We need a ready-to-fly 3 inch FPV race quadcopter for the pilots of a one-design club class.
We are a small model-aircraft maker working in sheet, plastics and light electronics. We stock neither carbon-fibre laminate nor flexible filament.

1. Volume: 1,000 a year, put together at benches with hand tools.
2. Class rules: 3 inch propellers, a three-cell 11.1 V pack of at most 50 g, and at least 160 g ready to fly. We want no more than 215 g.
3. It must take our standard pack: 60 x 30 x 12 mm, 41 g, 450 mAh, with an XT30 plug. The pack is changed at the field without tools. Thicker packs should not be shut out.
4. With propellers on, it must fit a case pocket of 205 x 205 x 50 mm.
5. Thrust of at least three times the weight in bursts, and a two-minute race on one pack.
6. Each motor mounting must carry 3.3 N upward. We also want it to survive a 50 N vertical knock on a motor.
7. It must carry a 14 mm wide analogue camera with M2 side threads. The pilot sets its view anywhere from 25 to 45 degrees up, with the covers on.
8. Video goes out on 5.8 GHz and control comes in on 2.4 GHz. Flight settings are reached by USB with the covers on.
9. It flies outdoors in dry weather, lands on grass and crashes often. The electronics need cover, but also cooling air.
10. A broken arm is replaced alone, with hand keys. Leads that plug in must not be able to change places.
11. All motors stop on a radio command and when the link is lost.

The designer's answer:

**What the race asks of the frame**

I budget 192 g ready to fly and take 202 g as the pessimistic sum. Three times 202 g is 5.9 N, or 1.5 N a rotor. The structure has two cases: 3.3 N up at each motor, and a 50 N vertical knock on one. The knock is fifteen times the thrust case and will decide how the arms fare.

**Where the rotors can stand**

The class fixes the propeller, which sweeps 76.6 mm. Bringing the rotors close keeps the craft small, but the discs must pass the body. A square of 97 mm would put each disc's edge 10.2 mm from the centreline, inside a body that is over 11 mm in half width at blade height near the nose. I keep 97 mm fore and aft and open the track to 108 mm. The discs then clear the canopy by about 4 mm, and the craft measures 174 x 185 mm over them.

**Pack below, electronics above**

A pack on the roof would hang its crash load on a thin cover. I put it under the arms, centred, between two skids 31 mm apart. The cage has no floor, so the pack drops out below and a thicker one simply stands out. A 10 mm strap stays threaded in the plate above. The price is ground clearance: the strap's lap lies only 0.4 mm above the skid line. On grass the strap will touch, and a thicker pack lands on it. This stays open: landings are to be tried, and the skids made deeper if strap or pack suffers.

**Four arms that come off singly**

A frame cut in one piece has fewer screws, but one broken arm scraps all of it. I use four identical arms, 3 mm thick, between two 1.5 mm plates. Their roots butt in a cross, and two of them lie on their backs. Two countersunk M2 screws hold each arm, 5 and 16 mm from the centre, in press nuts that stay in the top plate.

The weakest section is at the outer screw, 56.6 mm from the motor axis. It is 11.1 mm wide less a 2.1 mm hole, so its modulus is 9.0 x 3² / 6 = 13.5 mm³.
- Thrust: 3.3 x 56.6 / 13.5 = 14 MPa.
- Knock: 50 x 56.6 / 13.5 = 210 MPa.

Phenolic laminate is light and routes cleanly, but it breaks at roughly 120 MPa. An arm of it would carry the thrust easily and fail the knock at about 29 N. I cut the arms and both plates from glass-epoxy laminate, with the arms along the weave. It breaks at about 340 MPa, or 340 x 13.5 / 56.6 = 81 N on the motor, and adds about 8.5 g. These sums leave out the stress peak at the edge of the screw hole. In the knock the outer screw pulls with 50 x 67.6 / 11 = 307 N, and an M2 screw stands about 1 kN. How the plates share the knock is to be tried on a whole frame. The skids lie outside its path and stay phenolic.

The short root also multiplies a sideways knock at the outer screw by 67.6 / 11 = 6.1. Whether the screw and its holes bear that has yet to be worked out.

The skids need no glue. Each hangs on a tongue of the bottom plate, and its two horns are shut in between the top plate and ears on the arms. Changing a skid therefore means opening the arm screws.

**Motors and what feeds them**

I choose bought 1408 outrunners of 3650 KV, driving the propellers directly. Their torque constant is 60 / (2π x 3650) = 2.6 mN m per ampere, so 8 A gives 21 mN m and 12 A gives 31. I estimate 1.6 N of thrust at 21 mN m and 25,500 rpm. The required 1.5 N then takes about 19.5 mN m. At 25,500 rpm the motor generates 25,500 / 3650 = 7.0 V, which leaves room under a sagging pack. Two M2 screws 5 mm apart carry the propeller's torque: 31 / 5 = 6 N each.

Four motors at 8 A draw about 27 A from the pack. The XT30 stands 30 A briefly but only 15 A for long, so the processor limits the pack to 15 A over ten seconds. Full thrust is for bursts.

**A board turned to face the arms**

One 33 mm board holds the flight controller and four speed controllers. Set square, its mounting screws would stand 2.2 mm from the outer arm screws. Turned 45 degrees, they fall on the craft's axes, and each edge faces one arm and its three motor leads. Silicone grommets carry the board. Its two side corners stand out through arches in the canopy, which also let in cooling air. Bare, they could be struck in a crash, so the canopy has a hood over each, 17 mm wide and open fore, aft and below for air. The corner reaches 21.7 mm from the centreline, and the hood's inside stands at 23.0 mm. The two hoods add 1.4 g.

Above it, an aluminium bridge on the front and rear stack screws carries the video transmitter and spreads its heat.

The camera, USB, receiver and video plugs have 3, 4, 5 and 6 ways. In any exchange, one plug is too wide for its socket. A narrow plug can still enter a wide socket, but then another lead is left over. Motor and supply leads are soldered.

**Two end pieces and a shell**

The tail piece holds the XT30 socket, capacitor, USB socket and video aerial. The nose piece holds the camera between two cheeks, with a stop at 20 and at 50 degrees. Both are full of pockets that run in several directions, so I print them in PETG. A softer plastic would take knocks better, but we have none.

The canopy is moulded in polycarbonate with a 1.3 mm wall. A vacuum-formed shell would thin out at the deep legs over the motor leads. The core fills the inside, the arches and the hoods, which make the mould dearer but need no slides. The screw and key holes in the sides are drilled in a jig, which spares the mould side slides for them. Machine screws have locking patches, because liquid locker would craze polycarbonate.

**From nest to flight line**

1. The arms lie in a nest. The bottom plate with its skids comes up from below, the top plate comes down, and eight screws close the frame.
2. The end pieces and motors go on.
3. Leads are soldered and plugged while the board is free on both sides. Then the board, transmitter and receiver go in.
4. The motor leads are taped and tied, then the canopy, propellers and pack follow.

To change an arm, the owner takes off the pack, the propellers and then the canopy, whose legs lie under the discs. He peels a battery pad from the outer screw, draws the strap off the inner one, and cuts the tie and tape. With the arm's two screws and the motor's four out, he lifts the motor on its leads and slides the arm out from under it. The other arms stay put.

**Check against the brief**

1. Volume and bench assembly: the processes suit 1,000 a year; not costed.
2. Class and mass: the 3 inch propellers and the three-cell pack, 41 g of 50 g, are met. The whole is 192 to 202 g on estimate, inside the 160 to 215 g asked; to be weighed.
3. Pack: fits with 0.5 mm each side and changes without tools. Met.
4. Case: 174 x 185 x 45 mm in a pocket of 205 x 205 x 50 mm. Met with the standard pack; a thicker one adds height.
5. Thrust: 4 x 1.6 / (0.202 x 9.81) = 3.2 times the weight. Endurance at an estimated 9 A: 0.45 x 60 / 9 = 3 minutes to empty. Both to be tested.
6. Upward 3.3 N: met, at 14 MPa of 340 in the arm and about 20 N of 1 kN at the outer screw. The 50 N knock: not shown yet. The arm has 210 MPa of 340 before the peak at the hole, which must be worked out, and the arm widened there if it governs; to be tested on a whole frame.
7. Camera: 20 to 50 degrees, for the 25 to 45 asked. Met, though the front motors block a straight driver, so the short leg of an L-key is used.
8. Radio and USB: provided. The speed controllers wake only with the pack connected, so setting them needs it plugged in. A motor started then, or as the USB plug is pulled from between the rear propellers, could cut a hand. Once USB is connected, the processor therefore holds all bridges off until both USB and pack are unplugged; to be tested. The lock can't act before that, so USB must be plugged in before the pack. Radio range to be tested.
9. Cover: given by the canopy, with a hood over each of the board's two side corners, but not complete. Beside each hood, up to 3 mm of the board's edge stands bare in the arch; wider hoods would close this. A hard knock from the side can still press a hood onto the board; to be tried in crashes. Cooling: arches provided; board temperature at full load to be measured with the hoods on. Landing on grass: open, as the strap touches; to be tried.
10. Repair: one arm comes off alone with hand keys, once its tie and tape are cut; both are then renewed. Met. Leads cannot be exchanged: met.
11. Stopping: the radio switch or a lost link turns off all bridges; to be tested. Pulling the XT30 isolates the pack.

design.py (build123d, millimetres) builds the pieces and their assembly, and ends with product, the parts list, where each made piece names the folder of its shop programs. Its other words: bodies: what moves as one, the first standing still; joins: how the copies of a body hold; joints: a tree, each at 0 in the pose drawn; holds_by: the pair that keeps a setting, or hand, or load; flexible: thin and springy; stops: copies that meet at the end of a range; cables: drawn only; order: each copy with the way it comes from, and how far; show: about six seconds of the product at work; in_place: wound, tied or threaded where it sits; yearly: how many are made in a year; spec: the ratings, loads, sizes and flows of such a product; drives: what moves each axis; balances: it walks, flies, swims or balances. Part 1 of 2:

FILE: design.py
"""3 inch FPV racing quadcopter: x to the nose, y to its left, z up."""
import functools
import math

from build123d import *


UP = (Align.CENTER, Align.CENTER, Align.MIN)
DOWN = (Align.CENTER, Align.CENTER, Align.MAX)

# Rotor axes
ROTOR_X, ROTOR_Y = 48.5, 54
ARM_REACH = math.hypot(ROTOR_X, ROTOR_Y)
ROTORS = {  # side along x, side along y, sense of rotation, angle of the propeller screws
    "rear right": (-1, -1, 1, 206),
    "front right": (1, -1, -1, -23),
    "front left": (1, 1, 1, 35),
    "rear left": (-1, 1, -1, 38),
}

# Screws and glue
M2, M2_PITCH, M2_CLOSE, M2_CLEAR, M2_PILOT = 2, 0.4, 2.1, 2.2, 1.7
BUTTON_D, BUTTON_H = 3.5, 1.2
CAP_D, CAP_H = 3.8, 2
SUNK_D = 4  # DIN 7991 head
NUT_AF, NUT_H, NYLON_NUT_H = 4, 1.6, 2.2
PRESS_NUT_FLANGE, PRESS_NUT_SHANK = (5.6, 1.5), (3.7, 1.4)  # (diameter, height)
MOTOR_SCREW, PROP_SCREW, ARM_SCREW, STACK_SCREW, END_SCREW, CAMERA_SCREW = 5, 8, 7, 16, 6, 4
GLUE = 0.02  # bond line
PAD_R = 1  # corners of the die-cut pads

# Levels of the frame
CAGE_H, PLATE_T, ARM_T = 15, 1.5, 3
ARM_Z = CAGE_H + PLATE_T
DECK_Z = ARM_Z + ARM_T
TOP_Z = DECK_Z + PLATE_T
ROUTED_R = 1  # usual corner radius of a routed outline
RELIEF_D = 1.8  # corner relief beside a tongue

# Arm: half outline from the shank to the tip, as (along, across, corner radius)
ARM_OUTLINE = [(27, 5.7, 4), (ARM_REACH - 12.5, 5.2, 6), (ARM_REACH - 3, 13, 5), (ARM_REACH + 13, 4.6, 2)]
ROOT_OPEN, ROOT_CLOSED, ROOT_L = 4.6, 6.5, 21  # half widths toward the cage's horn and away from it; length
EAR_TIP, EAR_BACK = 5, (6.2, 19.8)  # x of the tip and (x, y) of the back of the ear that lies outside the horn
ARM_HOLES = (5, 16)  # clamping screws, from the centre
MOTOR_PCD, MOTOR_RELIEF = 12, 5  # 12 mm pattern of 14xx motors

# Centre plates
TONGUE_W, TONGUE_Y = 8, 19.5
BOTTOM_X, WING_X = 24, (9.4, 21)  # the wings lie on the shoulders of the cage sides
STRAP_SLOT, STRAP_SLOT_X = (2, 12.5), 19
LOBE_R, TOP_SHOULDER_X = 2.8, 13.5
NUT_WING = (8.6, 17)  # inner corner of the wing round each outer press nut, which needs 4.2 from its axis to an edge
DECK_W, DECK_NECK, DECK_REAR, DECK_FRONT = 16, 17, -31.5, 29.5
TAIL_SCREW_X, NOSE_SCREW_X, END_SCREW_Y = -28, 26, 4.8

# Battery cage
CAGE_X, CAGE_Y, SIDE_T = 1.7, 15.5, 2
SIDE_FOOT, SIDE_WAIST, SIDE_SHOULDER = 22.6, (26.4, 10), 21
SIDE_HOLE_D, SIDE_HOLE_PITCH, SIDE_HOLE_Z = 7, 12, 6.2
HORN_OUT, HORN_IN, HORN_PLAY, SLOT_W = 7.6, 3, 0.1, PLATE_T + 0.1

# Pack and strap. The cage is open below, so that a thicker pack only stands out of it
PACK, PACK_EDGE = (60, 30, 12), 2
BATTERY_PAD, BATTERY_PAD_Y, PAD_SQUEEZE = (34, 9, 1.5), 9.5, 0.5  # with the strap they cover the arm screws
PACK_TOP = CAGE_H - BATTERY_PAD[2] + PAD_SQUEEZE
PACK_Z = PACK_TOP - PACK[2]
STRAP_W, STRAP_T, STRAP_L, STRAP_LAP, STRAP_SEAM = 10, 0.8, 220, 45, 2.5
BUCKLE_WIRE, BUCKLE_W, BUCKLE_BARS = 1.2, 12.4, (5, 8.8)  # wire, width on its centre line, z of its two bars
BALANCE_PLUG, BALANCE_PITCH = (4.1, 7.75, 12.3), 2.5  # JST XH, four ways

# Motor, a bought unit; from the top face of the arm
LEG_D, LEG_H, BASE_HUB_D, BASE_FILLET = 3.8, 2.4, 8.4, 1.8
SHOULDER_D, TUBE_D, TUBE_BORE, TUBE_TOP = 7.6, 6.4, 4.2, 14.3
BEARING_D, BEARING_W, INNER_RING_D = 5, 2.5, 3.2  # MR52ZZ
BEARING_SEAT = BEARING_D - 0.01  # N7
STATOR_D, STATOR_H, STATOR_Z, SLOTS = 14, 8, 4.4, 9
YOKE_D, TOOTH_W, SHOE_T, SLOT_MOUTH = 8.2, 1.5, 0.6, 1.1
COIL_IN, COIL_OUT, COIL_END = (4.2, 1.4), (5.9, 2), 1.1  # (radius, half width)
LEAD_D, LEAD_PITCH, LEAD_X, LEAD_Z = 1.4, 1.5, -5.3, 1.6  # 24 AWG
AIR_GAP, MAGNETS, MAGNET_ARC = 0.2, 12, 25
RING_D, RING_BORE, RING_Z, RING_TOP = 18.5, 16.9, 3.8, 14
BELL_BORE, BELL_FLOOR, SPIGOT_H, SPIGOT_PRESS = 14.8, 14.8, 1.6, 0.02
COMB_TOOTH = (0.8, 0.6, 1.2)  # stands between two magnets
BELL_RIM, BELL_BROW, BELL_CROWN = 14.4, (7.9, 16), (5.1, 16.9)
SEAT_D, SEAT_Z, BELL_BLEND = 8.4, 17.8, 1.5
WINDOWS, WINDOW_IN, WINDOW_OUT, SPOKE_W, WINDOW_R = 6, 4.4, 7.3, 1.8, 1
SHAFT_D, SHAFT_PRESS, STUB_D, STUB_H = 2, 0.01, 1.5, 4
COLLAR_D, SHIM_D, SHIM_T = 3, 3.1, 0.5  # the bell is pressed down to the collar, which stands on the upper bearing
GROOVE_D, GROOVE_W, CLIP_D, CLIP_T, SHAFT_END = 1.5, 0.44, 4, 0.4, -1.8  # DIN 6799 1.5
EDGE_BREAK, SEAT_LEAD, TUBE_LEAD = 0.2, 0.15, 0.3  # chamfers
PROP_PCD = 5  # T-mount: two M2 at 5 mm centres about a 1.5 mm stub

# Propeller, a bought part; from its seat
HUB_D, HUB_H, HUB_DRAFT, PIN_DRAFT, HUB_BORE, BLADES = 12.5, 6, 1, 0.6, 1.52, 3
HUB_POCKET, HUB_POCKET_Y, HUB_POCKET_DEEP = (4.6, 2.2), 3.4, 4.4
CAMBER, TRAILING_EDGE, ROOT_BLEND = 0.05, 0.2, 0.6
AEROFOIL = {0: 0, 0.02: 0.39, 0.1: 0.78, 0.3: 1, 0.6: 0.76, 0.85: 0.33, 1: 0}  # share of the chord: share of the thickness
BLADE = [  # radius; leading edge y, z; trailing edge y, z; thickness
    (4.6, 2.9, 4.5, -3.0, 1.3, 1.6),
    (9, 4.3, 4.9, -3.8, 0.9, 1.3),
    (15, 5.5, 5.5, -4.3, 0.8, 1.1),
    (22, 6.1, 5.6, -4.2, 1.1, 0.9),
    (29, 5.9, 5.3, -3.9, 1.4, 0.75),
    (34, 5.0, 4.8, -3.4, 1.7, 0.6),
    (37, 3.2, 3.9, -3.0, 1.9, 0.5),
    (38.3, -0.2, 2.8, -2.9, 2.0, 0.35),
]

# Canopy
WALL, FOOT_Z = 1.3, 12
HULL = [  # x; roof half width, z; crease half width, z; half width at the foot
    (-42, 7.8, 44.7, 9.4, 44.3, 12.5),
    (-15, 7.7, 43.3, 8.9, 42.9, 13.6),
    (0, 5.7, 43.2, 8.6, 42.2, 14.4),
    (18.5, 7.8, 41.6, 9.2, 41.1, 13.6),
    (27, 1.5, 43.0, 10.0, 42.0, 13.2),
    (43, 10.2, 44.5, 11.5, 43.8, 13.0),
    (63, 8.6, 27.0, 9.9, 26.4, 11.0),
]
LEGS = [  # along the arm; foot and top on the open side; top and foot on the closed side; height
    (13, 5.6, 1.5, -6.0, -11.0, 17.5),
    (26, 5.6, 3.8, -6.4, -9.0, 6.5),
    (33, 5.6, 4.0, -5.8, -7.4, 4.1),
    (55, 5.2, 3.6, -4.2, -5.6, 3.9),
]
CANOPY_REAR, CANOPY_HEM, REAR_DRAFT = -40.8, 14.8, 1
CHIN_X, LIP = 46, (62.3, 27.6)
ARCH = [(-25.5, 10), (-25, DECK_Z), (-13.3, DECK_Z), (-13, 35.5), (-9, 39.7), (12, 39.3), (13, 37.5), (13.3, DECK_Z), (25, DECK_Z), (25.5, 10)]
HOOD = [(8.4, 39.2), (19.6, 36.9), (22.3, 34.2), (23.4, 23), (24.7, 23), (23.5, 34.8), (20.2, 38.1), (8.4, 40.5)]  # (y, z), from its root in the canopy's wall
HOOD_W = ((8.7, 22), (8.3, 42))  # (half width, z); the ends lean in upward
LENS_WINDOW = (44.5, 59, 15, 2.5)  # from x, to x, width, corner radius
LEG_SLOTS_AT, LEG_SLOT_ACROSS = (41, 48.8), 1
LEG_SLOT, LEG_DISH, LEG_DISH_DEEP = (4.6, 1.4), (7, 3.4), 0.4
JOWL_TIP, JOWL_FOOT = (41.4, 12.2, 26), [(32, 13.1), (43, 14.8), (51, 12.1)]  # two facets under each key hole; their foot as (x, y)
REAR_SCREW, FRONT_SCREW = (-36, 12.5, 21.1, 17), (30, 13.3, 19.6, 30)  # x, y, z of the head's seat; rise, so that a driver clears the arm
FLARE_W, BOSS_D = 7.2, 4.4
PIVOT, KEY_HOLE = (41.3, 28.8), 4.4  # (x, z) of the camera's screws, and the hole for the short leg of an ISO 2936 key of 1.5

# Tail piece
TAIL_SIDE = [(-41, 17.7), (-45.5, 17.7), (-50.3, 24), (-50.3, 36.5), (-46, 44.3), (-41, 44.5)]
TAIL_W, TAIL_BEVEL, TAIL_RIM = ((12.0, 17.7), (9.5, 44.5)), 0.5, 1.3  # (half width, z); bevels round the flanks and along the seam
PLUG_SIDE = [(-42, 17.7), (-33, 17.7), (-32, TOP_Z), (-25, TOP_Z), (-25, 42), (-42, 42)]
PLUG_W = ((10.3, 17.7), (7.6, 42))
TAIL_ROOM = (13, 25.5, 37.5)  # width, floor, ceiling
TAIL_WINDOW = (-39.5, -31)
SOCKET_X, SOCKET_Z, SOCKET_H, CUP_H = -45.3, 17.5, 10, 3.5  # the plug's whole grip stands out under the tail
WAIST_Z, WAIST_H, WAIST_DEEP = 7.6, 2.8, 0.6  # finger grooves of the socket
XT30, XT30_PITCH, XT30_NOSE, XT30_GRIP = (5.2, 10.2), 5, 5.5, 7  # XT30 pair
CAPACITOR_X, CAPACITOR_Z, CAPACITOR_D, CAPACITOR_H, CAPACITOR_PITCH = -35.7, 17.7, 8, 11.5, 3.5
VIDEO_AERIAL, VIDEO_AERIAL_AT = (2.4, 22), (-22, 3, 39.7)  # (diameter, length), feed end
USB, USB_MOUTH, USB_AT = (2.8, 7.8, 5), (1.85, 6.9), (-45.4, 0, 34.6)  # micro-B socket, facing the rear between the propellers
PRINT_FIT, PILOT_DEEP = 0.15, 5.6

# Nose piece and camera
NOSE_BACK, NOSE_WALL, NOSE_TOP, CHEEK_T = 23.5, 5, 39.6, 1.5
NOSE_W = ((11.0, 16), (8.3, NOSE_TOP))
CHEEK = [(NOSE_BACK, TOP_Z), (26.5, 16), (32.5, 16), (34.5, 23), (42.5, 24.5), (45, 27), (45, 31), (39, NOSE_TOP), (NOSE_BACK, NOSE_TOP)]
WIRE_WINDOW = (5, 24.5, 31)  # width, from z, to z
CAMERA_W, CAMERA_BACK, CAMERA_FRONT, LENS_D, LENS_L, CAMERA_THREAD = 14, 6, 3, 9.5, 13, 3.2  # nano camera
TILT, TILT_LOW, TILT_HIGH = 35, 20, 50
RECEIVER, RECEIVER_AT, RECEIVER_PAD = (10, 8, 2.2), (-1.8, 35.4), (8, 7, 1)
RADIO_AERIAL, RADIO_AERIAL_AT = (2, 20), (13, 5.6, 37.7)

# Stack
STACK_PITCH, STACK_TURN = 25.5, 45  # 25.5 mm square of one-board controllers
STACK_R = STACK_PITCH / math.sqrt(2)
SPACER_D, SPACER_H = 5, 1.6
GROMMET_D, GROMMET_WAIST, GROMMET_LIP, GROMMET_SQUEEZE = 5.2, 3.2, 1.2, 0.3
BOARD_W, BOARD_T, BOARD_SLIT = 33, 1.6, 1.6
SPACER_Z = TOP_Z + NUT_H
BOARD_Z = SPACER_Z + SPACER_H + GROMMET_LIP
BOARD_TOP = BOARD_Z + BOARD_T
PROCESSOR, PROCESSOR_AT = (7, 7, 0.6), (0, 0)  # UFQFPN48
BRIDGE_Z = BOARD_TOP + GROMMET_LIP - GROMMET_SQUEEZE + NYLON_NUT_H
BRIDGE_W, BRIDGE_T, BRIDGE_R = 5.4, 1.21, 1.5  # carries and cools the video module
BRIDGE_RIGHT, BRIDGE_LEFT = (-5, (12.5, -8.5), 15), (9.5, (-4.5, 8), -6.5)  # each half of its seat: x where it leaves the bar, its corner, x where it comes back
MODULE_PAD, MODULE_PAD_AT = (15, 8, 0.5), (0, 2)
MODULE_Z = BRIDGE_Z + BRIDGE_T + MODULE_PAD[2]
MODULE_AT, MODULE_TURN, MODULE_T = (0.5, -1.5), -22, 1.4
MODULE_OUTLINE = [(-10.5, -7), (9, -7), (14.5, 1), (9, 7), (-10.5, 7)]
MODULE_HOLE, SHIELD, SHIELD_X, MODULE_NOTCHES, NOTCH_PITCH = (11.4, 1), (17, 12, 3), -0.2, 7, 2.4
SMALL_SCREW, SMALL_PITCH, SMALL_CLEAR, SMALL_HEAD, MODULE_SCREW = 1.6, 0.35, 1.8, (3, 0.6), 3  # M1.6, from below into the module's bush

# Solder pads and sockets of the main board, in its own frame
PHASE_R, PHASE_ALONG = 15.35, (0.5, 4.3, 8.1)  # from the middle; along the edge toward the side corner
SUPPLY_PADS = {"plus": (-14.1, 7.2), "minus": (-7.8, 14.1)}
CAPACITOR_PADS = {"plus": (-10.75, 6.4), "minus": (-6.4, 10.75)}
LEAD_SOCKETS = {  # place, the way that its mouth faces, and 1 on top or -1 under the board
    "USB": ((14, -6.3), 180, 1),
    "receiver": ((14, -6.3), 0, -1),
    "video": ((5.9, -13), -90, 1),
    "camera": ((6.1, -14), -90, -1),
}
LEAD_WAYS = {"USB": 4, "receiver": 5, "video": 6, "camera": 3}  # no two alike, so that the leads cannot change places
PLUG_PITCH = 0.8  # JST SUR
LEAD_SOCKET, LEAD_PLUG, PLUG_NOSE = (2.6, 3, 1.75), (1.4, 2, 1.4), (1.8, 1.2, 1)  # (length, width beyond the row of ways, height)
SUPPLY_WIRE, CAPACITOR_WIRE, BALANCE_WIRE, SIGNAL_WIRE, COAX = 2.8, 1.2, 0.9, 0.6, 0.8

# Ties round the arms
TIE_AT, TIE_W, TIE_T, TIE_HEAD = 58.3, 2.5, 1, (4.2, 4.4, 4)
TAPE_W, TAPE_T, BUNDLE_W, BUNDLE_H = 5, 0.25, 10.7, 2.4


def rounded_outline(corners):
    """A closed face through corners (x, y, radius)."""
    with BuildSketch(mode=Mode.PRIVATE) as outline:
        with BuildLine():
            Polyline([c[:2] for c in corners], close=True)
        make_face()
        for x, y, r in corners:
            if r:
                fillet(outline.vertices().sort_by_distance((x, y, 0))[0], r)
    return outline.sketch


def both_sides(half):
    """Corners of an outline that is symmetric about the x axis."""
    return [(x, -y, *rest) for x, y, *rest in half] + half[::-1]


def row_of_ways(lead):
    """From the first to the last way of that lead's plug."""
    return (LEAD_WAYS[lead] - 1) * PLUG_PITCH


def arm_angle(sx, sy):
    return math.degrees(math.atan2(sy * ROTOR_Y, sx * ROTOR_X))


ARM_PLACES = [Rot(0, 0, arm_angle(sx, sy)) for sx, sy, *_ in ROTORS.values()]
ARM_SCREWS = [tuple((place * Pos(s, 0)).position)[:2] for place in ARM_PLACES for s in ARM_HOLES]
STACK_SCREWS = [(STACK_R, 0), (0, STACK_R), (-STACK_R, 0), (0, -STACK_R)]
END_SCREWS = [(x, side * END_SCREW_Y) for x in (TAIL_SCREW_X, NOSE_SCREW_X) for side in (-1, 1)]


# ---------------------------------------------------------------- frame

def on_arm(x, y):
    """(along, across) on the front left arm of a place in the frame."""
    return tuple(Vector(x, y).rotate(Axis.Z, -arm_angle(1, 1)))[:2]


def make_arm():
    """The four roots butt on each other in a cross, and each ear locks a horn of the cage. Two of the arms lie on their backs."""
    slope, ear_y = ROTOR_Y / ROTOR_X, CAGE_Y + SIDE_T + HORN_PLAY
    notch_x = (ear_y * ROTOR_X - ROOT_OPEN * ARM_REACH) / ROTOR_Y
    ear = [(*on_arm(*EAR_BACK), ROUTED_R), (*on_arm(EAR_TIP, ear_y), 0.5), (*on_arm(notch_x, ear_y), RELIEF_D / 2)]
    wedge = [(ROOT_OPEN * slope, ROOT_OPEN, ROUTED_R), (0, 0, ROUTED_R), (ROOT_CLOSED / slope, -ROOT_CLOSED, ROUTED_R)]
    with BuildPart() as arm:
        with BuildSketch():
            add(rounded_outline([*both_sides(ARM_OUTLINE), *ear, *wedge, (ROOT_L, -ROOT_CLOSED, 6)]))
        extrude(amount=ARM_T)
        with Locations(*[(s, 0) for s in ARM_HOLES]):
            Hole(M2_CLOSE / 2)
        with Locations((ARM_REACH, 0)):
            Hole(MOTOR_RELIEF / 2)  # room for the shaft's clip
            with PolarLocations(MOTOR_PCD / 2, 4, 45):
                Hole(M2_CLEAR / 2)
    return arm.part


def both_ends(front):
    """Corners of half an outline that is symmetric about the y axis, from its front quarter."""
    return [(-x, y, r) for x, y, r in front[::-1]] + front


def make_bottom_plate():
    """Lies with its underside up."""
    (wing_in, wing_out), wing_y = WING_X, CAGE_Y + SIDE_T
    front = [(wing_in, CAGE_Y, RELIEF_D / 2), (wing_in, wing_y, ROUTED_R), (wing_out, wing_y, 2), (BOTTOM_X, STRAP_SLOT[1] / 2 + 2, 3)]
    with BuildPart() as plate:
        with BuildSketch():
            add(rounded_outline(both_sides(both_ends(front))))
            RectangleRounded(TONGUE_W, 2 * TONGUE_Y, 1.8)  # tongues that the cage sides hang on
            with GridLocations(TONGUE_W + RELIEF_D, 2 * CAGE_Y, 2, 2):
                Circle(RELIEF_D / 2, mode=Mode.SUBTRACT)
            with GridLocations(2 * STRAP_SLOT_X, 0, 2, 1):
                SlotOverall(*STRAP_SLOT[::-1], rotation=90, mode=Mode.SUBTRACT)  # the strap stays in these when the pack is changed
        extrude(amount=PLATE_T)
        with Locations(*[(x, y, PLATE_T) for x, y in ARM_SCREWS]):
            CounterSinkHole(M2_CLOSE / 2, SUNK_D / 2, counter_sink_angle=90)  # the heads lie flush over the pack
    return plate.part


def make_top_plate():
    """Its shoulders back the horns of the cage from inside."""
    shoulder_y, (wing_x, wing_y) = CAGE_Y - HORN_PLAY, NUT_WING
    wing = [(wing_x, shoulder_y, RELIEF_D / 2), (wing_x, wing_y, 0.5), (TOP_SHOULDER_X, wing_y, 3)]
    front = [(LOBE_R, STACK_R + LOBE_R, LOBE_R - 0.2), (LOBE_R, shoulder_y, 0), *wing, (DECK_NECK, DECK_W / 2, 3)]
    with BuildPart() as plate:
        with BuildSketch():
            add(rounded_outline(both_sides([(DECK_REAR, DECK_W / 2, 2), *both_ends(front), (DECK_FRONT, DECK_W / 2, 2)])))
            with GridLocations(2 * LOBE_R + RELIEF_D, 2 * shoulder_y, 2, 2):
                Circle(RELIEF_D / 2, mode=Mode.SUBTRACT)
        extrude(amount=PLATE_T)
        with Locations(*STACK_SCREWS, *END_SCREWS):
            Hole(M2_CLEAR / 2)
        with Locations(*ARM_SCREWS):
            Hole(PRESS_NUT_SHANK[0] / 2)  # the nuts stay in the plate when an arm is changed
    return plate.part


def make_cage_side():
    """Hangs on a tongue of the bottom plate; its horns are shut in between the plates and the arms' ears, and its shoulders take the landing."""
    waist, waist_z = SIDE_WAIST
    skid = [(SIDE_FOOT, 0, ROUTED_R), (waist, waist_z, 2), (SIDE_SHOULDER, CAGE_H, 2)]
    horn = [(HORN_OUT, CAGE_H, 0.8), (HORN_OUT, TOP_Z, 0.5), (HORN_IN, TOP_Z, 0.5), (HORN_IN, ARM_Z - 0.5, 0)]
    front, rear = ([(CAGE_X + way * x, z, r) for x, z, r in skid] + [(way * x, z, r) for x, z, r in horn] for way in (1, -1))
    with BuildPart() as side:
        with BuildSketch():
            add(rounded_outline(front + rear[::-1]))
            with Locations((0, CAGE_H + PLATE_T / 2)):
                SlotCenterToCenter(TONGUE_W, SLOT_W, mode=Mode.SUBTRACT)
        extrude(amount=SIDE_T)
        with Locations((CAGE_X, SIDE_HOLE_Z)), GridLocations(SIDE_HOLE_PITCH, 0, 3, 1):
            Hole(SIDE_HOLE_D / 2)
    return side.part


def flat_pad(length, width, thickness):
    with BuildPart() as pad:
        with BuildSketch():
            RectangleRounded(length, width, PAD_R)
        extrude(amount=thickness)
    return pad.part


def make_battery_pad():
    return flat_pad(*BATTERY_PAD)


def make_module_pad():
    return flat_pad(*MODULE_PAD)


def make_receiver_pad():
    return flat_pad(*RECEIVER_PAD)


# ---------------------------------------------------------------- canopy

def hull(wall=0):
    """The faceted body; with a wall, the room inside it, open below and at both ends."""
    with BuildPart(mode=Mode.PRIVATE) as body:
        for k, (x, roof, roof_z, crease, crease_z, foot) in enumerate(HULL):
            drop = wall * (1.25 if k >= len(HULL) - 2 else 1)  # the nose slopes
            half = [(FOOT_Z - wall, foot - wall), (crease_z - drop, crease - 0.85 * wall), (roof_z - drop, roof - 0.6 * wall)]
            with BuildSketch(Plane.YZ.offset(x)):
                Polygon(*[(y, z) for z, y in half], *[(-y, z) for z, y in half[::-1]], align=None)
        loft(ruled=True)
    return body.part


def legs(wall=0):
    """The four covers over the motor leads; with a wall, the channels inside them."""
    along = Vector(ROTOR_X, ROTOR_Y).normalized()
    with BuildPart(mode=Mode.PRIVATE) as leg:
        for k, (s, open_foot, open_top, closed_top, closed_foot, high) in enumerate(LEGS):
            drop = wall * (1.25 if k < 2 else 1)
            past = wall * ((k == len(LEGS) - 1) - (k == 0)) / 4
            with BuildSketch(Plane(along * (s + past) + Vector(0, 0, DECK_Z), (-along.Y, along.X, 0), along)):
                Polygon((closed_foot + 0.75 * wall, -wall), (open_foot - 0.75 * wall, -wall),
                        (open_top - 0.75 * wall, high - drop), (closed_top + 0.75 * wall, high - drop), align=None)
        loft(ruled=True)
    front = [leg.part, leg.part.mirror(Plane.XZ)]
    return front + [one.mirror(Plane.YZ) for one in front]


def leg_slots():
    """Middles of the slots in each leg, on the leg's top."""
    return [place * Pos(s, LEG_SLOT_ACROSS * sx * sy, DECK_Z + LEGS[-1][-1]) for place, (sx, sy, *_) in zip(ARM_PLACES, ROTORS.values()) for s in LEG_SLOTS_AT]


def screw_seat(screw, side, depth=0):
    """The plane under a canopy screw's head, or that far below it; its z points out and its y up."""
    x, y, z, rise = screw
    out = Vector(0, side * math.cos(math.radians(rise)), math.sin(math.radians(rise)))
    return Plane((x, side * y, z), (-side, 0, 0), out).offset(-depth)


CANOPY_SEATS = [screw_seat(screw, side) for screw in (REAR_SCREW, FRONT_SCREW) for side in (-1, 1)]


def flares(wall=0):
    """The canopy's side flares out under each screw head; with a wall, the hollows behind."""
    half = FLARE_W / 2 - wall
    with BuildPart(mode=Mode.PRIVATE) as wedges:
        for seat in CANOPY_SEATS:
            with BuildSketch(seat.offset(-wall)):
                Polygon((-half - 0.6, -12), (half + 0.6, -12), (half - 0.3, 6), (0.3 - half, 6), align=None)
            extrude(amount=-7)
        split(bisect_by=Plane.XY.offset(FOOT_Z - wall))
    return wedges.solids()


def jowls(wall=0):
    """The facets that stand out of the nose's flanks; with a wall, the hollows behind."""
    x, y, z = JOWL_TIP
    with BuildPart(mode=Mode.PRIVATE) as jowl:
        with BuildSketch(Plane.XY.offset(FOOT_Z)) as foot:
            Polygon(*[(a, b - wall) for a, b in JOWL_FOOT[::-1]], (x, y - wall - 2), align=None)
        loft([foot.sketch.face(), Vertex(x, y - wall, z)], ruled=True)
    return [jowl.part, jowl.part.mirror(Plane.XZ)]


@functools.cache
def canopy_skin():
    """The canopy's outside as one solid."""
    with BuildPart(mode=Mode.PRIVATE) as skin:
        add(hull())
        add(legs())
        add(flares())
        add(jowls())
        with BuildSketch(Plane.XZ):  # the rear edge leans by its draft
            lean = 40 * math.tan(math.radians(REAR_DRAFT))
            Polygon((-50, 10), (CANOPY_REAR, 10), (CANOPY_REAR + lean, 50), (-50, 50), align=None)
        extrude(amount=20, both=True, mode=Mode.SUBTRACT)
        with BuildSketch(*leg_slots()):
            SlotOverall(*LEG_DISH)
        extrude(amount=LEG_DISH_DEEP, both=True, mode=Mode.SUBTRACT)
    return skin.part


@functools.cache
def moulded_canopy():
    x0, x1, width, corner = LENS_WINDOW
    with BuildPart(mode=Mode.PRIVATE) as shell:
        add(canopy_skin())
        add(hull(WALL), mode=Mode.SUBTRACT)
        add(flares(WALL), mode=Mode.SUBTRACT)
        add(jowls(WALL), mode=Mode.SUBTRACT)
        add(legs(WALL), mode=Mode.SUBTRACT)
        with BuildSketch(Plane.XZ):
            Polygon(*ARCH[::-1], align=None)  # the board's corners stand out through the arches
        extrude(amount=30, both=True, mode=Mode.SUBTRACT)
        add([Rot(0, 0, turn) * tapered_block(HOOD, HOOD_W) for turn in (90, -90)])  # hoods over those corners, open fore, aft and below
        with BuildSketch(Plane.XZ):  # hem and chin
            Polygon((-50, 5), (70, 5), (70, LIP[1] + 6), LIP, (CHIN_X, CANOPY_HEM), (-50, CANOPY_HEM), align=None)
        extrude(amount=20, both=True, mode=Mode.SUBTRACT)
        with BuildSketch(Plane.XY.offset(DECK_Z)):
            with Locations(((x0 + x1) / 2, 0)):
                RectangleRounded(x1 - x0, width, corner)
        extrude(amount=30, mode=Mode.SUBTRACT)
        with BuildSketch(*leg_slots()):
            SlotOverall(*LEG_SLOT)
        extrude(amount=2, both=True, mode=Mode.SUBTRACT)
    return shell.part


def make_canopy():
    with BuildPart() as canopy:
        add(moulded_canopy())
        with BuildSketch(Plane.XZ):
            with Locations(PIVOT):
                Circle(KEY_HOLE / 2)
        extrude(amount=15, both=True, mode=Mode.SUBTRACT)
        with Locations(*CANOPY_SEATS):
            Hole(M2_CLEAR / 2, 2 * WALL)
    return canopy.part


def tapered_block(side, widths, bevel=0, rim=0):
    """A side outline (x, z), between two flanks that lean in upward."""
    (w0, z0), (w1, z1) = widths
    with BuildPart(mode=Mode.PRIVATE) as block:
        with BuildSketch(Plane.XZ):
            with BuildLine():
                Polyline(side, close=True)
            make_face()
        extrude(amount=w0 + 1, both=True)
        with BuildSketch(Plane.YZ):
            Polygon((-w0, z0), (w0, z0), (w1, z1), (-w1, z1), align=None)
        extrude(amount=60, both=True, mode=Mode.INTERSECT)
        if bevel:  # round both flanks; the rim along their front edges is wider
            front = max(x for x, z in side)
            chamfer(block.edges().filter_by(lambda e: abs(e.center().Y) > w1 / 2 and e.center().X < front - 1), bevel)
            for way in (-1, 1):
                with BuildSketch(Plane((front, way * w0, z0), (1, 0, 0), (0, way * (w1 - w0), z1 - z0)).offset(-1)):
                    Polygon((-2 * rim, way * bevel), (rim, -2 * way * bevel), (rim, way * bevel), align=None)
                extrude(amount=z1 - z0 + 2, mode=Mode.SUBTRACT)
    return block.part


USB_SEAT = Location(Plane(USB_AT, (0, 0, 1), (-1, 0, 0)))


def make_tail_piece():
    room_w, floor, ceiling = TAIL_ROOM
    front, shoulder = PLUG_SIDE[3][0], TAIL_SIDE[0][0]
    seats = [screw_seat(REAR_SCREW, side, WALL) for side in (-1, 1)]
    with BuildPart() as tail:
        add(tapered_block(PLUG_SIDE, PLUG_W))  # the plug that enters the canopy
        with Locations(*seats):
            Cylinder(BOSS_D / 2, PILOT_DEEP + 1, align=DOWN)  # bosses that the canopy's flares bear on
        add(tapered_block(TAIL_SIDE, TAIL_W, TAIL_BEVEL, TAIL_RIM))
        with BuildSketch(Plane.YZ.offset(front)):
            with Locations((0, (floor + ceiling) / 2)):
                RectangleRounded(room_w, ceiling - floor, 1.5)
        extrude(amount=shoulder - front, mode=Mode.SUBTRACT)  # way for the supply leads
        with BuildSketch(Plane.XZ):
            with Locations((sum(TAIL_WINDOW) / 2, (floor + ceiling) / 2)):
                RectangleRounded(TAIL_WINDOW[1] - TAIL_WINDOW[0], ceiling - floor - 1, 1.5)
        extrude(amount=15, both=True, mode=Mode.SUBTRACT)
        # The XT30 socket slides in from the left; two ribs in its grooves take the plug's push and pull
        with BuildSketch(Plane.XZ.offset(XT30[1] / 2 + PRINT_FIT)):
            with Locations((SOCKET_X, SOCKET_Z)):
                Rectangle(XT30[0] + 2 * PRINT_FIT, SOCKET_H + CUP_H + 1, align=(Align.CENTER, Align.MIN))
            with Locations((SOCKET_X, SOCKET_Z + WAIST_Z)), GridLocations(XT30[0] + 2 * PRINT_FIT, 0, 2, 1):
                Rectangle(2 * WAIST_DEEP, WAIST_H - 2 * PRINT_FIT, mode=Mode.SUBTRACT)
        extrude(amount=-20, mode=Mode.SUBTRACT)
        with Locations((SOCKET_X, 0, SOCKET_Z + SOCKET_H)):  # way from its cups
            Box(shoulder - SOCKET_X + 1, XT30[1] + 2 * PRINT_FIT, CUP_H + 1, align=(Align.MIN, Align.CENTER, Align.MIN), mode=Mode.SUBTRACT)
        with Locations(USB_SEAT):  # pocket for the USB socket, which stops on its floor, and the way for its lead and plug
            Box(USB[0] + 2 * PRINT_FIT, USB[1] + 2 * PRINT_FIT, 10, align=UP, mode=Mode.SUBTRACT)
            Box(LEAD_PLUG[2] + 0.6, row_of_ways("USB") + LEAD_PLUG[1] + 0.6, 6, align=DOWN, mode=Mode.SUBTRACT)
        with Locations((CAPACITOR_X, 0, floor + 1)):
            Cylinder(CAPACITOR_D / 2 + PRINT_FIT, 12, align=DOWN, mode=Mode.SUBTRACT)
        x, y, z = VIDEO_AERIAL_AT
        with BuildSketch(Plane.YZ.offset(x)):
            with Locations((y, z)):
                Circle(VIDEO_AERIAL[0] / 2 + PRINT_FIT)
        extrude(amount=-VIDEO_AERIAL[1], mode=Mode.SUBTRACT)
        with Locations(*[(x, y, TOP_Z) for x, y in END_SCREWS[:2]]):
            Cylinder(M2_PILOT / 2, PILOT_DEEP, align=UP, mode=Mode.SUBTRACT)
        with Locations(*seats):
            Hole(M2_PILOT / 2, PILOT_DEEP)
    return tail.part


def on_camera(ahead, up, tilt):
    """(x, z) of a point of the camera at that tilt."""
    c, s = math.cos(math.radians(tilt)), math.sin(math.radians(tilt))
    return PIVOT[0] + ahead * c - up * s, PIVOT[1] + ahead * s + up * c


def camera_seat(side):
    return Plane((PIVOT[0], side * (CAMERA_W / 2 + CHEEK_T), PIVOT[1]), (1, 0, 0), (0, side, 0))


def make_nose_piece():
    half, wall_front = CAMERA_W / 2, NOSE_BACK + NOSE_WALL
    seats = [screw_seat(FRONT_SCREW, side, WALL) for side in (-1, 1)]
    low_stop = [on_camera(-2.5, half, TILT_LOW), on_camera(-CAMERA_BACK - 0.5, half, TILT_LOW)]
    high_stop = [on_camera(-CAMERA_BACK, half + 0.5, TILT_HIGH), on_camera(-CAMERA_BACK, 2, TILT_HIGH)]
    cradle = [(wall_front, 10), (50, 10), (50, 45), (low_stop[0][0], 45), *low_stop, *high_stop, (wall_front, TOP_Z + 1)]
    with BuildPart() as nose:
        add(tapered_block(CHEEK, NOSE_W))
        with BuildSketch(Plane.XZ):  # room for the camera, with a stop for each end of its tilt
            Polygon(*cradle, align=None)
        extrude(amount=half, both=True, mode=Mode.SUBTRACT)
        with Locations(*seats):
            Cylinder(BOSS_D / 2, PILOT_DEEP + 1, align=DOWN)  # bosses that the canopy's flares bear on
        split(bisect_by=Plane.XY.offset(CANOPY_HEM))  # they stay clear of the pack
        with Locations((NOSE_BACK - 1, 0, TOP_Z)):  # steps over the top plate
            Box(DECK_FRONT - NOSE_BACK + 1.3, DECK_W + 0.6, PLATE_T + 0.3, align=(Align.MIN, Align.CENTER, Align.MAX), mode=Mode.SUBTRACT)
            Box(NOSE_WALL + 1, CAMERA_W, 10, align=(Align.MIN, Align.CENTER, Align.MAX), mode=Mode.SUBTRACT)
        width, z0, z1 = WIRE_WINDOW
        with BuildSketch(Plane.YZ.offset(NOSE_BACK)):
            with Locations((0, (z0 + z1) / 2)):
                RectangleRounded(width, z1 - z0, 1.5)
            with Locations(RADIO_AERIAL_AT[1:]):
                Circle(RADIO_AERIAL[0] / 2 + PRINT_FIT)
        extrude(amount=15, mode=Mode.SUBTRACT)
        with Locations(*[camera_seat(side) for side in (-1, 1)]):
            Hole(M2_CLEAR / 2, CHEEK_T + 1)
            Cylinder(CAP_D / 2 + 0.2, CAP_H, align=UP, mode=Mode.SUBTRACT)
        with Locations(*[(x, y, TOP_Z) for x, y in END_SCREWS[2:]]):
            Cylinder(M2_PILOT / 2, PILOT_DEEP, align=UP, mode=Mode.SUBTRACT)
        with Locations(*seats):
            Hole(M2_PILOT / 2, PILOT_DEEP)
    return nose.part


# ---------------------------------------------------------------- motor

def turned(profile):
    """A solid of revolution about z from (radius, z) corners."""
    with BuildPart(mode=Mode.PRIVATE) as part:
        with BuildSketch(Plane.XZ):
            with BuildLine():
                Polyline(profile, close=True)
            make_face()
        revolve(axis=Axis.Z)
    return part.part


def base_outline():
    with BuildSketch(mode=Mode.PRIVATE) as cross:
        Circle(BASE_HUB_D / 2)
        for turn in (45, -45):
            SlotCenterToCenter(MOTOR_PCD, LEG_D, rotation=turn)
        fillet([v for v in cross.vertices() if abs(math.hypot(v.X, v.Y) - BASE_HUB_D / 2) < 0.01 and abs(v.Y) > 0.01], BASE_FILLET)
    return cross.sketch


def make_motor_base():
    seat, bore, tube, lead = BEARING_SEAT / 2, TUBE_BORE / 2, TUBE_D / 2, SEAT_LEAD
    with BuildPart() as base:
        with BuildSketch():
            add(base_outline())
        extrude(amount=LEG_H)
        add(turned([(0, LEG_H), (SHOULDER_D / 2, LEG_H), (SHOULDER_D / 2, STATOR_Z), (tube, STATOR_Z), (tube, TUBE_TOP - TUBE_LEAD),
                    (tube - TUBE_LEAD, TUBE_TOP), (0, TUBE_TOP)]))
        add(turned([(0, 0), (seat + lead, 0), (seat, lead), (seat, BEARING_W), (bore, BEARING_W), (bore, TUBE_TOP - BEARING_W),
                    (seat, TUBE_TOP - BEARING_W), (seat, TUBE_TOP - lead), (seat + lead, TUBE_TOP), (0, TUBE_TOP)]), mode=Mode.SUBTRACT)
        with PolarLocations(MOTOR_PCD / 2, 4, 45):
            Hole(M2 / 2)  # tapped M2
    return base.part


def bell_window():
    """One air window, on the +x side."""
    with BuildSketch(mode=Mode.PRIVATE) as window:
        Circle(WINDOW_OUT)
        Circle(WINDOW_IN, mode=Mode.SUBTRACT)
        half = math.pi / WINDOWS
        apex = SPOKE_W / 2 / math.sin(half)
        Polygon((apex, 0), (apex + 10, -10 * math.tan(half)), (apex + 10, 10 * math.tan(half)), align=None, mode=Mode.INTERSECT)
        fillet(window.vertices().filter_by(lambda v: abs(v.Y) > 0.01), WINDOW_R)
    return window.sketch


def make_bell_top():
    bore, spigot, low = SHAFT_D / 2, (RING_BORE + SPIGOT_PRESS) / 2, RING_TOP - SPIGOT_H
    with BuildPart() as bell:
        with BuildSketch(Plane.XZ):
            add(rounded_outline([(bore, BELL_FLOOR + SEAT_LEAD, 0), (bore + SEAT_LEAD, BELL_FLOOR, 0), (BELL_BORE / 2, BELL_FLOOR, 0), (BELL_BORE / 2, low, 0),
                                 (spigot - EDGE_BREAK, low, 0), (spigot, low + EDGE_BREAK, 0), (spigot, RING_TOP, 0), (RING_D / 2, RING_TOP, 0),
                                 (RING_D / 2, BELL_RIM, 0.5), (*BELL_BROW, BELL_BLEND), (*BELL_CROWN, BELL_BLEND), (SEAT_D / 2, SEAT_Z, 0), (bore, SEAT_Z, 0)]))
        revolve(axis=Axis.Z)
        with Locations((0, 0, low)), PolarLocations((BELL_BORE + COMB_TOOTH[0]) / 2, MAGNETS, MAGNET_ARC / 2 + 180 / MAGNETS):
            Box(*COMB_TOOTH, align=DOWN)  # the comb that spaces the magnets
        with BuildSketch(Plane.XY.offset(RING_TOP)):
            with PolarLocations(0, WINDOWS, 180 / WINDOWS):
                add(bell_window())
        extrude(amount=5, mode=Mode.SUBTRACT)
        with Locations((0, 0, SEAT_Z)), PolarLocations(PROP_PCD / 2, 2):
            Hole(M2 / 2)  # tapped M2
    return bell.part


def make_rotor_ring():
    with BuildPart() as ring:
        with Locations((0, 0, RING_Z)):
            Cylinder(RING_D / 2, RING_TOP - RING_Z, align=UP)
        Hole(RING_BORE / 2, 2 * RING_TOP)
        chamfer(ring.edges().filter_by(GeomType.CIRCLE).group_by(Axis.Z)[0], EDGE_BREAK)
    return ring.part


def make_motor_shaft():
    r, seat, groove, stub, top = SHAFT_D / 2, (SHAFT_D + SHAFT_PRESS) / 2, GROOVE_D / 2, STUB_D / 2, SEAT_Z + STUB_H
    with BuildPart() as shaft:
        add(turned([(0, SHAFT_END), (r, SHAFT_END), (r, -SHIM_T - GROOVE_W), (groove, -SHIM_T - GROOVE_W), (groove, -SHIM_T),
                    (r, -SHIM_T), (r, TUBE_TOP), (COLLAR_D / 2, TUBE_TOP), (COLLAR_D / 2, BELL_FLOOR), (seat, BELL_FLOOR),
                    (seat, SEAT_Z - TUBE_LEAD), (seat - SEAT_LEAD, SEAT_Z), (stub, SEAT_Z), (stub, top), (0, top)]))
        rims = shaft.edges().filter_by(GeomType.CIRCLE).sort_by(Axis.Z)
        chamfer([rims[0], rims[-1]], EDGE_BREAK)
    return shaft.part


def make_stator_core():
    with BuildPart() as core:
        with BuildSketch(Plane.XY.offset(STATOR_Z)):
            Circle(STATOR_D / 2)
            Circle(STATOR_D / 2 - SHOE_T, mode=Mode.SUBTRACT)
            with PolarLocations(STATOR_D / 2, SLOTS, 180 / SLOTS):
                Rectangle(3 * SHOE_T, SLOT_MOUTH, mode=Mode.SUBTRACT)
            Circle(YOKE_D / 2)
            with PolarLocations((YOKE_D + STATOR_D - 2 * SHOE_T) / 4, SLOTS):
                Rectangle((STATOR_D - YOKE_D) / 2, TOOTH_W)
            Circle(TUBE_D / 2 + GLUE, mode=Mode.SUBTRACT)
        extrude(amount=STATOR_H)
    return core.part


def make_stator_winding():
    middle, low = STATOR_Z + STATOR_H / 2, STATOR_Z - COIL_END
    with BuildPart(mode=Mode.PRIVATE) as coil:
        for radius, half in (COIL_IN, COIL_OUT):
            with BuildSketch(Plane.YZ.offset(radius)):
                with Locations((0, middle)):
                    RectangleRounded(2 * half, STATOR_H + 2 * COIL_END, COIL_END)
        loft()
        with Locations((0, 0, middle)):
            Box(STATOR_D, TOOTH_W, STATOR_H, mode=Mode.SUBTRACT)
    with BuildPart() as winding:
        with PolarLocations(0, SLOTS):
            add(coil.part)
        add(turned([(4.5, low - 0.6), (5.7, low - 0.6), (5.7, low + 0.2), (4.5, low + 0.2)]))  # links between the coils
        with Locations((LEAD_X, 0, LEAD_Z - 0.5)), GridLocations(0, LEAD_PITCH, 1, 3):
            Cylinder(0.45, low - LEAD_Z, align=UP)  # the three phase ends
    return winding.part


def make_magnet():
    """North faces in on every second one, and out on the others."""
    with BuildPart() as magnet:
        with BuildSketch(Plane.XZ):
            with Locations((STATOR_D / 2 + AIR_GAP, STATOR_Z)):
                Rectangle((RING_BORE - STATOR_D) / 2 - AIR_GAP - GLUE, STATOR_H, align=Align.MIN)
        revolve(axis=Axis.Z, revolution_arc=MAGNET_ARC)
    return magnet.part


def sleeve(bore, outside, height, edge=0):
    with BuildPart() as part:
        Cylinder(outside / 2, height, align=UP)
        if edge:
            chamfer(part.edges().filter_by(GeomType.CIRCLE), edge)
        Hole(bore / 2)
    return part.part


def make_bearing_outer_ring():
    return sleeve(INNER_RING_D + 0.1, BEARING_D, BEARING_W, 0.1)


def make_bearing_inner_ring():
    return sleeve(SHAFT_D, INNER_RING_D, BEARING_W)


def make_shaft_shim():
    return sleeve(SHAFT_D + 0.1, SHIM_D, SHIM_T)


def make_shaft_clip():
    with BuildPart() as clip:
        with BuildSketch():
            Circle(CLIP_D / 2)
            Circle(GROOVE_D / 2, mode=Mode.SUBTRACT)
            Rectangle(CLIP_D, 0.85 * GROOVE_D, align=(Align.MIN, Align.CENTER), mode=Mode.SUBTRACT)
        extrude(amount=CLIP_T)
    return clip.part


# ---------------------------------------------------------------- propeller

def camber_line(row, t):
    """Point of a blade section's middle line: t runs from 0 at the leading edge to 1 at the trailing edge."""
    x, y0, z0, y1, z1, _ = row
    return Vector(x, y0 + (y1 - y0) * t, z0 + (z1 - z0) * t + 4 * CAMBER * (y0 - y1) * t * (1 - t))


def blade_section(row):
    """A cambered aerofoil with a round nose."""
    _, y0, z0, y1, z1, thickness = row
    up = Vector(0, z1 - z0, y0 - y1).normalized()
    upper, lower = ([camber_line(row, t) + up * side * (share * (thickness - 0.3 * TRAILING_EDGE) + t * TRAILING_EDGE) / 2 for t, share in AEROFOIL.items()] for side in (1, -1))
    skin = Edge.make_spline(upper[:0:-1] + lower, parameters=[-math.sqrt(t) for t in AEROFOIL][:0:-1] + [math.sqrt(t) for t in AEROFOIL])
    return Face(Wire([skin.trim(upper[-1], upper[0]), skin.trim(lower[0], lower[-1]), Edge.make_line(lower[-1], upper[-1])]))


@functools.cache
def make_ccw_propeller():
    with BuildPart(mode=Mode.PRIVATE) as blade:
        loft([blade_section(row) for row in BLADE])
    with BuildPart() as propeller:
        Cone(HUB_D / 2, HUB_D / 2 - HUB_H * math.tan(math.radians(HUB_DRAFT)), HUB_H, align=UP, rotation=(0, 0, 180 / BLADES))
        fillet(propeller.edges().group_by(Axis.Z)[-1], 0.5)
        with PolarLocations(0, BLADES):
            add(blade.part)
        fillet(propeller.edges(Select.NEW).filter_by(GeomType.BSPLINE).filter_by(lambda e: e.length > HUB_H and e.center().Z < HUB_H - 0.5), ROOT_BLEND)
        with Locations((0, 0, HUB_H)):
            Hole(HUB_BORE / 2)
            with PolarLocations(PROP_PCD / 2, 2):
                Cone(M2_CLEAR / 2 + HUB_H * math.tan(math.radians(PIN_DRAFT)), M2_CLEAR / 2, HUB_H, align=DOWN, mode=Mode.SUBTRACT)
        with BuildSketch():
            with GridLocations(0, 2 * HUB_POCKET_Y, 1, 2):
                SlotOverall(*HUB_POCKET)  # cored from below
        extrude(amount=HUB_POCKET_DEEP, taper=1.5, mode=Mode.SUBTRACT)
    return propeller.part


def make_cw_propeller():
    with BuildPart() as propeller:
        add(make_ccw_propeller())
        mirror(about=Plane.XZ, mode=Mode.REPLACE)
    return propeller.part


# ---------------------------------------------------------------- stack and electrics

def make_main_board():
    with BuildPart() as board:
        with BuildSketch():
            RectangleRounded(BOARD_W, BOARD_W, (BOARD_W - STACK_PITCH) / 2)
            with PolarLocations(STACK_R, 4, 45):  # the grommets slip in from the corners
                Circle(GROMMET_WAIST / 2, mode=Mode.SUBTRACT)
                Rectangle(GROMMET_D, BOARD_SLIT, align=(Align.MIN, Align.CENTER), mode=Mode.SUBTRACT)
        extrude(amount=BOARD_T)
    return board.part


def make_stack_spacer():
    return sleeve(M2_CLEAR, SPACER_D, SPACER_H, EDGE_BREAK)


def make_grommet():
    with BuildPart() as grommet:
        Cylinder(GROMMET_D / 2, BOARD_T + 2 * GROMMET_LIP, align=UP)
        fillet(grommet.edges().filter_by(GeomType.CIRCLE), 0.4)
        with Locations((0, 0, GROMMET_LIP)):
            add(turned([(GROMMET_WAIST / 2, 0), (GROMMET_D, 0), (GROMMET_D, BOARD_T), (GROMMET_WAIST / 2, BOARD_T)]), mode=Mode.SUBTRACT)
        Hole(M2 / 2 + 0.02)
    return grommet.part


def block(length, width, height, edge=0.2):
    with BuildPart() as part:
        Box(length, width, height, align=UP)
        fillet(part.edges().filter_by(Axis.Z), edge)
    return part.part


def make_flight_processor():
    return block(*PROCESSOR)

def make_video_board():
    with BuildPart() as board:
        with BuildSketch():
            add(rounded_outline([(x, y, 0.6) for x, y in MODULE_OUTLINE]))
            with Locations((SHIELD_X, MODULE_OUTLINE[0][1])), GridLocations(NOTCH_PITCH, 0, MODULE_NOTCHES, 1):
                Circle(0.45, mode=Mode.SUBTRACT)  # plated half holes
        extrude(amount=MODULE_T)
        with Locations(MODULE_HOLE):
            Cylinder(SMALL_HEAD[0] / 2, MODULE_PAD[2], align=DOWN)  # a soldered bush
            Hole(SMALL_SCREW / 2)  # tapped M1.6
    return board.part


def make_module_bridge():
    """Spans the front and rear stack screws, clear of the main board; its seat lies hidden under the video module."""
    half, corners = BRIDGE_W / 2, []
    for side, (leaves, corner, back) in ((-1, BRIDGE_RIGHT), (1, BRIDGE_LEFT)):
        y, end = side * half, -side * (STACK_R + half)
        corners += [(-end, y, half - 0.2), (leaves, y, BRIDGE_R), (*corner, BRIDGE_R), (back, y, BRIDGE_R), (end, y, half - 0.2)]
    with BuildPart() as bridge:
        with BuildSketch():
            add(rounded_outline(corners))
        extrude(amount=BRIDGE_T)
        with Locations(*STACK_SCREWS[::2]):
            Hole(M2_CLEAR / 2)
        with Locations(Pos(*MODULE_AT) * Rot(0, 0, MODULE_TURN) * Pos(*MODULE_HOLE)):
            Hole(SMALL_CLEAR / 2)
    return bridge.part


def plug_nose(lead, tight=0):
    """A groove off its middle lets the plug in one way only."""
    _, width, height = PLUG_NOSE
    with BuildSketch(mode=Mode.PRIVATE) as nose:
        Rectangle(row_of_ways(lead) + width + 2 * tight, height + 2 * tight)
        with Locations((PLUG_PITCH, height / 2)):
            Rectangle(0.5, 0.6, mode=Mode.SUBTRACT)
    return nose.sketch


SOCKET_MOUTH = Plane((LEAD_SOCKET[0] / 2, 0, LEAD_SOCKET[2] / 2), (0, 1, 0), (1, 0, 0))


def make_lead_socket(lead="USB"):
    """Its mouth faces +x."""
    length, width, height = LEAD_SOCKET
    with BuildPart() as socket:
        add(block(length, row_of_ways(lead) + width, height))
        with BuildSketch(SOCKET_MOUTH):
            add(plug_nose(lead))
        extrude(amount=-PLUG_NOSE[0] - 0.1, mode=Mode.SUBTRACT)
    return socket.part


def make_lead_plug(lead="USB"):
    length, width, height = LEAD_PLUG
    with BuildPart() as plug:
        with BuildSketch(SOCKET_MOUTH):
            add(plug_nose(lead, 0.01))
        extrude(amount=-PLUG_NOSE[0])
        with BuildSketch(SOCKET_MOUTH):
            RectangleRounded(row_of_ways(lead) + width, height, 0.2)
        extrude(amount=length)
    return plug.part


def make_video_shield():
    with BuildPart() as shield:
        with Locations((SHIELD_X, 0, MODULE_T)):
            Box(*SHIELD, align=UP)
        fillet(shield.edges().filter_by(lambda e: e.center().Z > MODULE_T + 0.1), 0.4)
    return shield.part


def make_receiver():
    length, width, height = RECEIVER
    with BuildPart() as receiver:
        Box(length, width, 0.8, align=UP)
        with Locations((-1, 0.8, 0)):
            Box(5, 5, height - 0.4, align=UP)  # radio chip
        with Locations((3.4, 2, 0)):
            Cylinder(1, height, align=UP)  # aerial socket
    return receiver.part


def aerial(d, length):
    """A rod aerial in its sleeve, from the feed end along z."""
    with BuildPart() as part:
        Cylinder(d / 2, length, align=UP)
        fillet(part.edges().filter_by(GeomType.CIRCLE), d / 5)
    return part.part


def make_video_aerial():
    return aerial(*VIDEO_AERIAL)


def make_radio_aerial():
    return aerial(*RADIO_AERIAL)


def make_camera():
    """Looks along +x; the pivot is the y axis."""
    with BuildPart() as camera:
        with BuildSketch(Plane.YZ.offset(-CAMERA_BACK)):
            RectangleRounded(CAMERA_W, CAMERA_W, 1.5)
        extrude(amount=CAMERA_BACK + CAMERA_FRONT)
        lens = [(0, CAMERA_FRONT), (4, CAMERA_FRONT), (4, LENS_L - 4), (LENS_D / 2, LENS_L - 3.5), (LENS_D / 2, LENS_L - 0.4), (LENS_D / 2 - 0.4, LENS_L),
                (3.4, LENS_L), (3, LENS_L - 0.6), (1.6, LENS_L - 0.2), (0, LENS_L - 0.1)]
        add(turned(lens), rotation=(0, 90, 0))
        for side in (-1, 1):
            with BuildSketch(Plane.XZ.offset(side * CAMERA_W / 2)):
                Circle(M2 / 2)  # tapped M2
            extrude(amount=-side * CAMERA_THREAD, mode=Mode.SUBTRACT)
    return camera.part


def make_battery():
    with BuildPart() as pack:
        Box(*PACK, align=UP)
        fillet(pack.edges(), PACK_EDGE)
    return pack.part


def make_balance_plug():
    """The charger watches each cell by it; in flight it lies under the strap. Its mouth faces +y."""
    thick, length, width = BALANCE_PLUG
    with BuildPart() as plug:
        Box(thick, length, width, align=UP)
        fillet(plug.edges().filter_by(Axis.Y), 0.5)
        with BuildSketch(Plane.XZ.offset(-length / 2)):
            with Locations((0, width / 2)), GridLocations(0, BALANCE_PITCH, 1, 4):
                Rectangle(1, 1)
        extrude(amount=length / 2, mode=Mode.SUBTRACT)
    return plug.part


BUCKLE_X = PACK[0] / 2 + STRAP_T + BUCKLE_WIRE / 2


def make_battery_strap():
    """Sewn to the buckle, it runs through both slots of the bottom plate and round the pack, turns back through the buckle and laps under the pack."""
    half, gap = STRAP_T / 2, 0.02
    front, rear, low, slot = PACK[0] / 2 + half, -PACK[0] / 2 - BALANCE_PLUG[0] - half, PACK_Z - half, STRAP_SLOT_X + STRAP_SLOT[0] / 2 - half
    turn, (low_bar, high_bar) = BUCKLE_WIRE / 2 + half, BUCKLE_BARS
    outer, tight, edge = front + 2 * turn, half + 0.05, PACK_EDGE + half
    bar = [(BOTTOM_X + half, ARM_Z + half, tight), (slot, ARM_Z + half, tight), (slot, CAGE_H - half, tight)]
    run = [(outer, high_bar + STRAP_SEAM, 0), (outer, high_bar - turn, turn - gap), (front, high_bar - turn, turn - gap), (front, PACK_TOP, edge),
           *bar, *[(-x, z, r) for x, z, r in bar[::-1]], (rear, PACK_Z + BALANCE_PLUG[2] + half, 2 * half), (rear, low, 2 * half), (front, low, edge),
           (front, low_bar + turn, turn - gap), (outer, low_bar + turn, turn - gap), (outer, low - STRAP_T - gap, edge + 2 * half), (front - STRAP_LAP, low - STRAP_T - gap, 0)]
    with BuildPart() as strap:
        with BuildSketch(Plane.XZ):
            with BuildLine():
                FilletPolyline([(x, z) for x, z, _ in run], radius=[r for *_, r in run[1:-1]])
            trace(line_width=STRAP_T)
            with Locations((BUCKLE_X, high_bar + STRAP_SEAM)):
                Rectangle(2 * turn, STRAP_T, align=(Align.CENTER, Align.MAX))  # the seam
        extrude(amount=STRAP_W / 2, both=True)
    return strap.part


def make_strap_buckle():
    low, high = BUCKLE_BARS
    with BuildPart() as buckle:
        with BuildSketch(Plane.YZ, mode=Mode.PRIVATE) as ring:
            RectangleRounded(BUCKLE_W, high - low, BUCKLE_WIRE)
        with BuildSketch(Plane.XZ):
            with Locations((0, (high - low) / 2)):
                Circle(BUCKLE_WIRE / 2)
        sweep(path=ring.sketch.wire())
    return buckle.part


def xt30_outline(wall=0):
    """One end is square and one is rounded, so that the plug fits one way only."""
    w, l = XT30[0] / 2 - wall, XT30[1] / 2 - wall
    return rounded_outline([(-w, -l, 0.3), (w, -l, 0.3), (w, l, w - 0.3), (-w, l, w - 0.3)])


def make_battery_socket():
    with BuildPart() as socket:
        with BuildSketch():
            add(xt30_outline())
        extrude(amount=SOCKET_H)
        with BuildSketch():
            add(xt30_outline(0.6))
        extrude(amount=XT30_NOSE + 0.2, mode=Mode.SUBTRACT)
        with Locations((0, 0, WAIST_Z)), GridLocations(XT30[0], 0, 2, 1):
            Box(2 * WAIST_DEEP, XT30[1], WAIST_H, mode=Mode.SUBTRACT)
        with Locations((0, 0, 1)), GridLocations(0, XT30_PITCH, 1, 2):
            Cylinder(1, SOCKET_H + CUP_H - 1, align=UP)  # pins, ending in solder cups
    return socket.part


def make_battery_plug():
    with BuildPart() as plug:
        with BuildSketch():
            add(xt30_outline())
        extrude(amount=-XT30_GRIP)
        with BuildSketch():
            add(xt30_outline(0.62))
        extrude(amount=XT30_NOSE)
        with GridLocations(0, XT30_PITCH, 1, 2):
            Cylinder(1, XT30_NOSE, align=UP, mode=Mode.SUBTRACT)
    return plug.part


def make_usb_socket():
    """Its mouth faces +z."""
    with BuildPart() as socket:
        add(block(*USB, 0.6))
        with BuildSketch(Plane.XY.offset(USB[2])):
            RectangleRounded(*USB_MOUTH, 0.5)
            with Locations((0.3, 0)):
                Rectangle(0.6, 5, mode=Mode.SUBTRACT)  # the tongue
        extrude(amount=-3.5, mode=Mode.SUBTRACT)
    return socket.part


def make_capacitor():
    with BuildPart() as can:
        Cylinder(CAPACITOR_D / 2, CAPACITOR_H, align=UP)
        fillet(can.edges().filter_by(GeomType.CIRCLE), 0.5)
        with Locations((0, 0, CAPACITOR_H)), GridLocations(0, CAPACITOR_PITCH, 1, 2):
            Cylinder(0.3, 1.2, align=UP)
    return can.part


def bundle(grow):
    """Section round an arm and its three leads, from the arm's top face."""
    w, top = BUNDLE_W / 2, 1.5 * LEAD_PITCH + 0.3
    with BuildSketch(mode=Mode.PRIVATE) as section:
        Polygon((-w, -ARM_T), (w, -ARM_T), (w, 0), (top, BUNDLE_H), (-top, BUNDLE_H), (-w, 0), align=None)
        if grow:
            offset(amount=grow)
    return section.sketch


def make_lead_tape():
    with BuildPart() as tape:
        with BuildSketch(Plane.YZ):
            add(bundle(TAPE_T))
            add(bundle(0), mode=Mode.SUBTRACT)
        extrude(amount=TAPE_W / 2, both=True)
    return tape.part


def make_cable_tie():
    with BuildPart() as tie:
        with Locations((0, BUNDLE_W / 2 + TAPE_T + TIE_HEAD[1] / 2 + 0.1, -ARM_T / 2)):
            Box(*TIE_HEAD)
            fillet(tie.edges(), 0.6)
        with BuildSketch(Plane.YZ):
            add(bundle(TAPE_T + TIE_T))
            add(bundle(TAPE_T), mode=Mode.SUBTRACT)
        extrude(amount=TIE_W / 2, both=True)
    return tie.part


# ---------------------------------------------------------------- screws and nuts

def screw(length, head_d, head_h, dome, key, d=M2):
    with BuildPart() as part:
        Cylinder(head_d / 2, head_h, align=UP)
        fillet(part.edges().group_by(Axis.Z)[-1], dome)
        with BuildSketch(Plane.XY.offset(head_h)):
            RegularPolygon(key / 2, 6, major_radius=False)
        extrude(amount=-0.7 * head_h, mode=Mode.SUBTRACT)
        Cylinder(d / 2, length, align=DOWN)
        chamfer(part.edges().group_by(Axis.Z)[0], 0.24)
    return part.part


def button_screw(length):
    return screw(length, BUTTON_D, BUTTON_H, 0.9, 1.3)


def cap_screw(length):
    return screw(length, CAP_D, CAP_H, 0.2, 1.5)


def make_module_screw():
    return screw(MODULE_SCREW, *SMALL_HEAD, 0.3, 0.9, SMALL_SCREW)


def make_arm_screw():
    with BuildPart() as part:
        Cone(M2 / 2, SUNK_D / 2, (SUNK_D - M2) / 2, align=DOWN)
        Cylinder(M2 / 2, ARM_SCREW, align=DOWN)
        chamfer(part.edges().group_by(Axis.Z)[0], 0.24)
        with BuildSketch():
            RegularPolygon(1.3 / 2, 6, major_radius=False)
        extrude(amount=-0.8, mode=Mode.SUBTRACT)
    return part.part
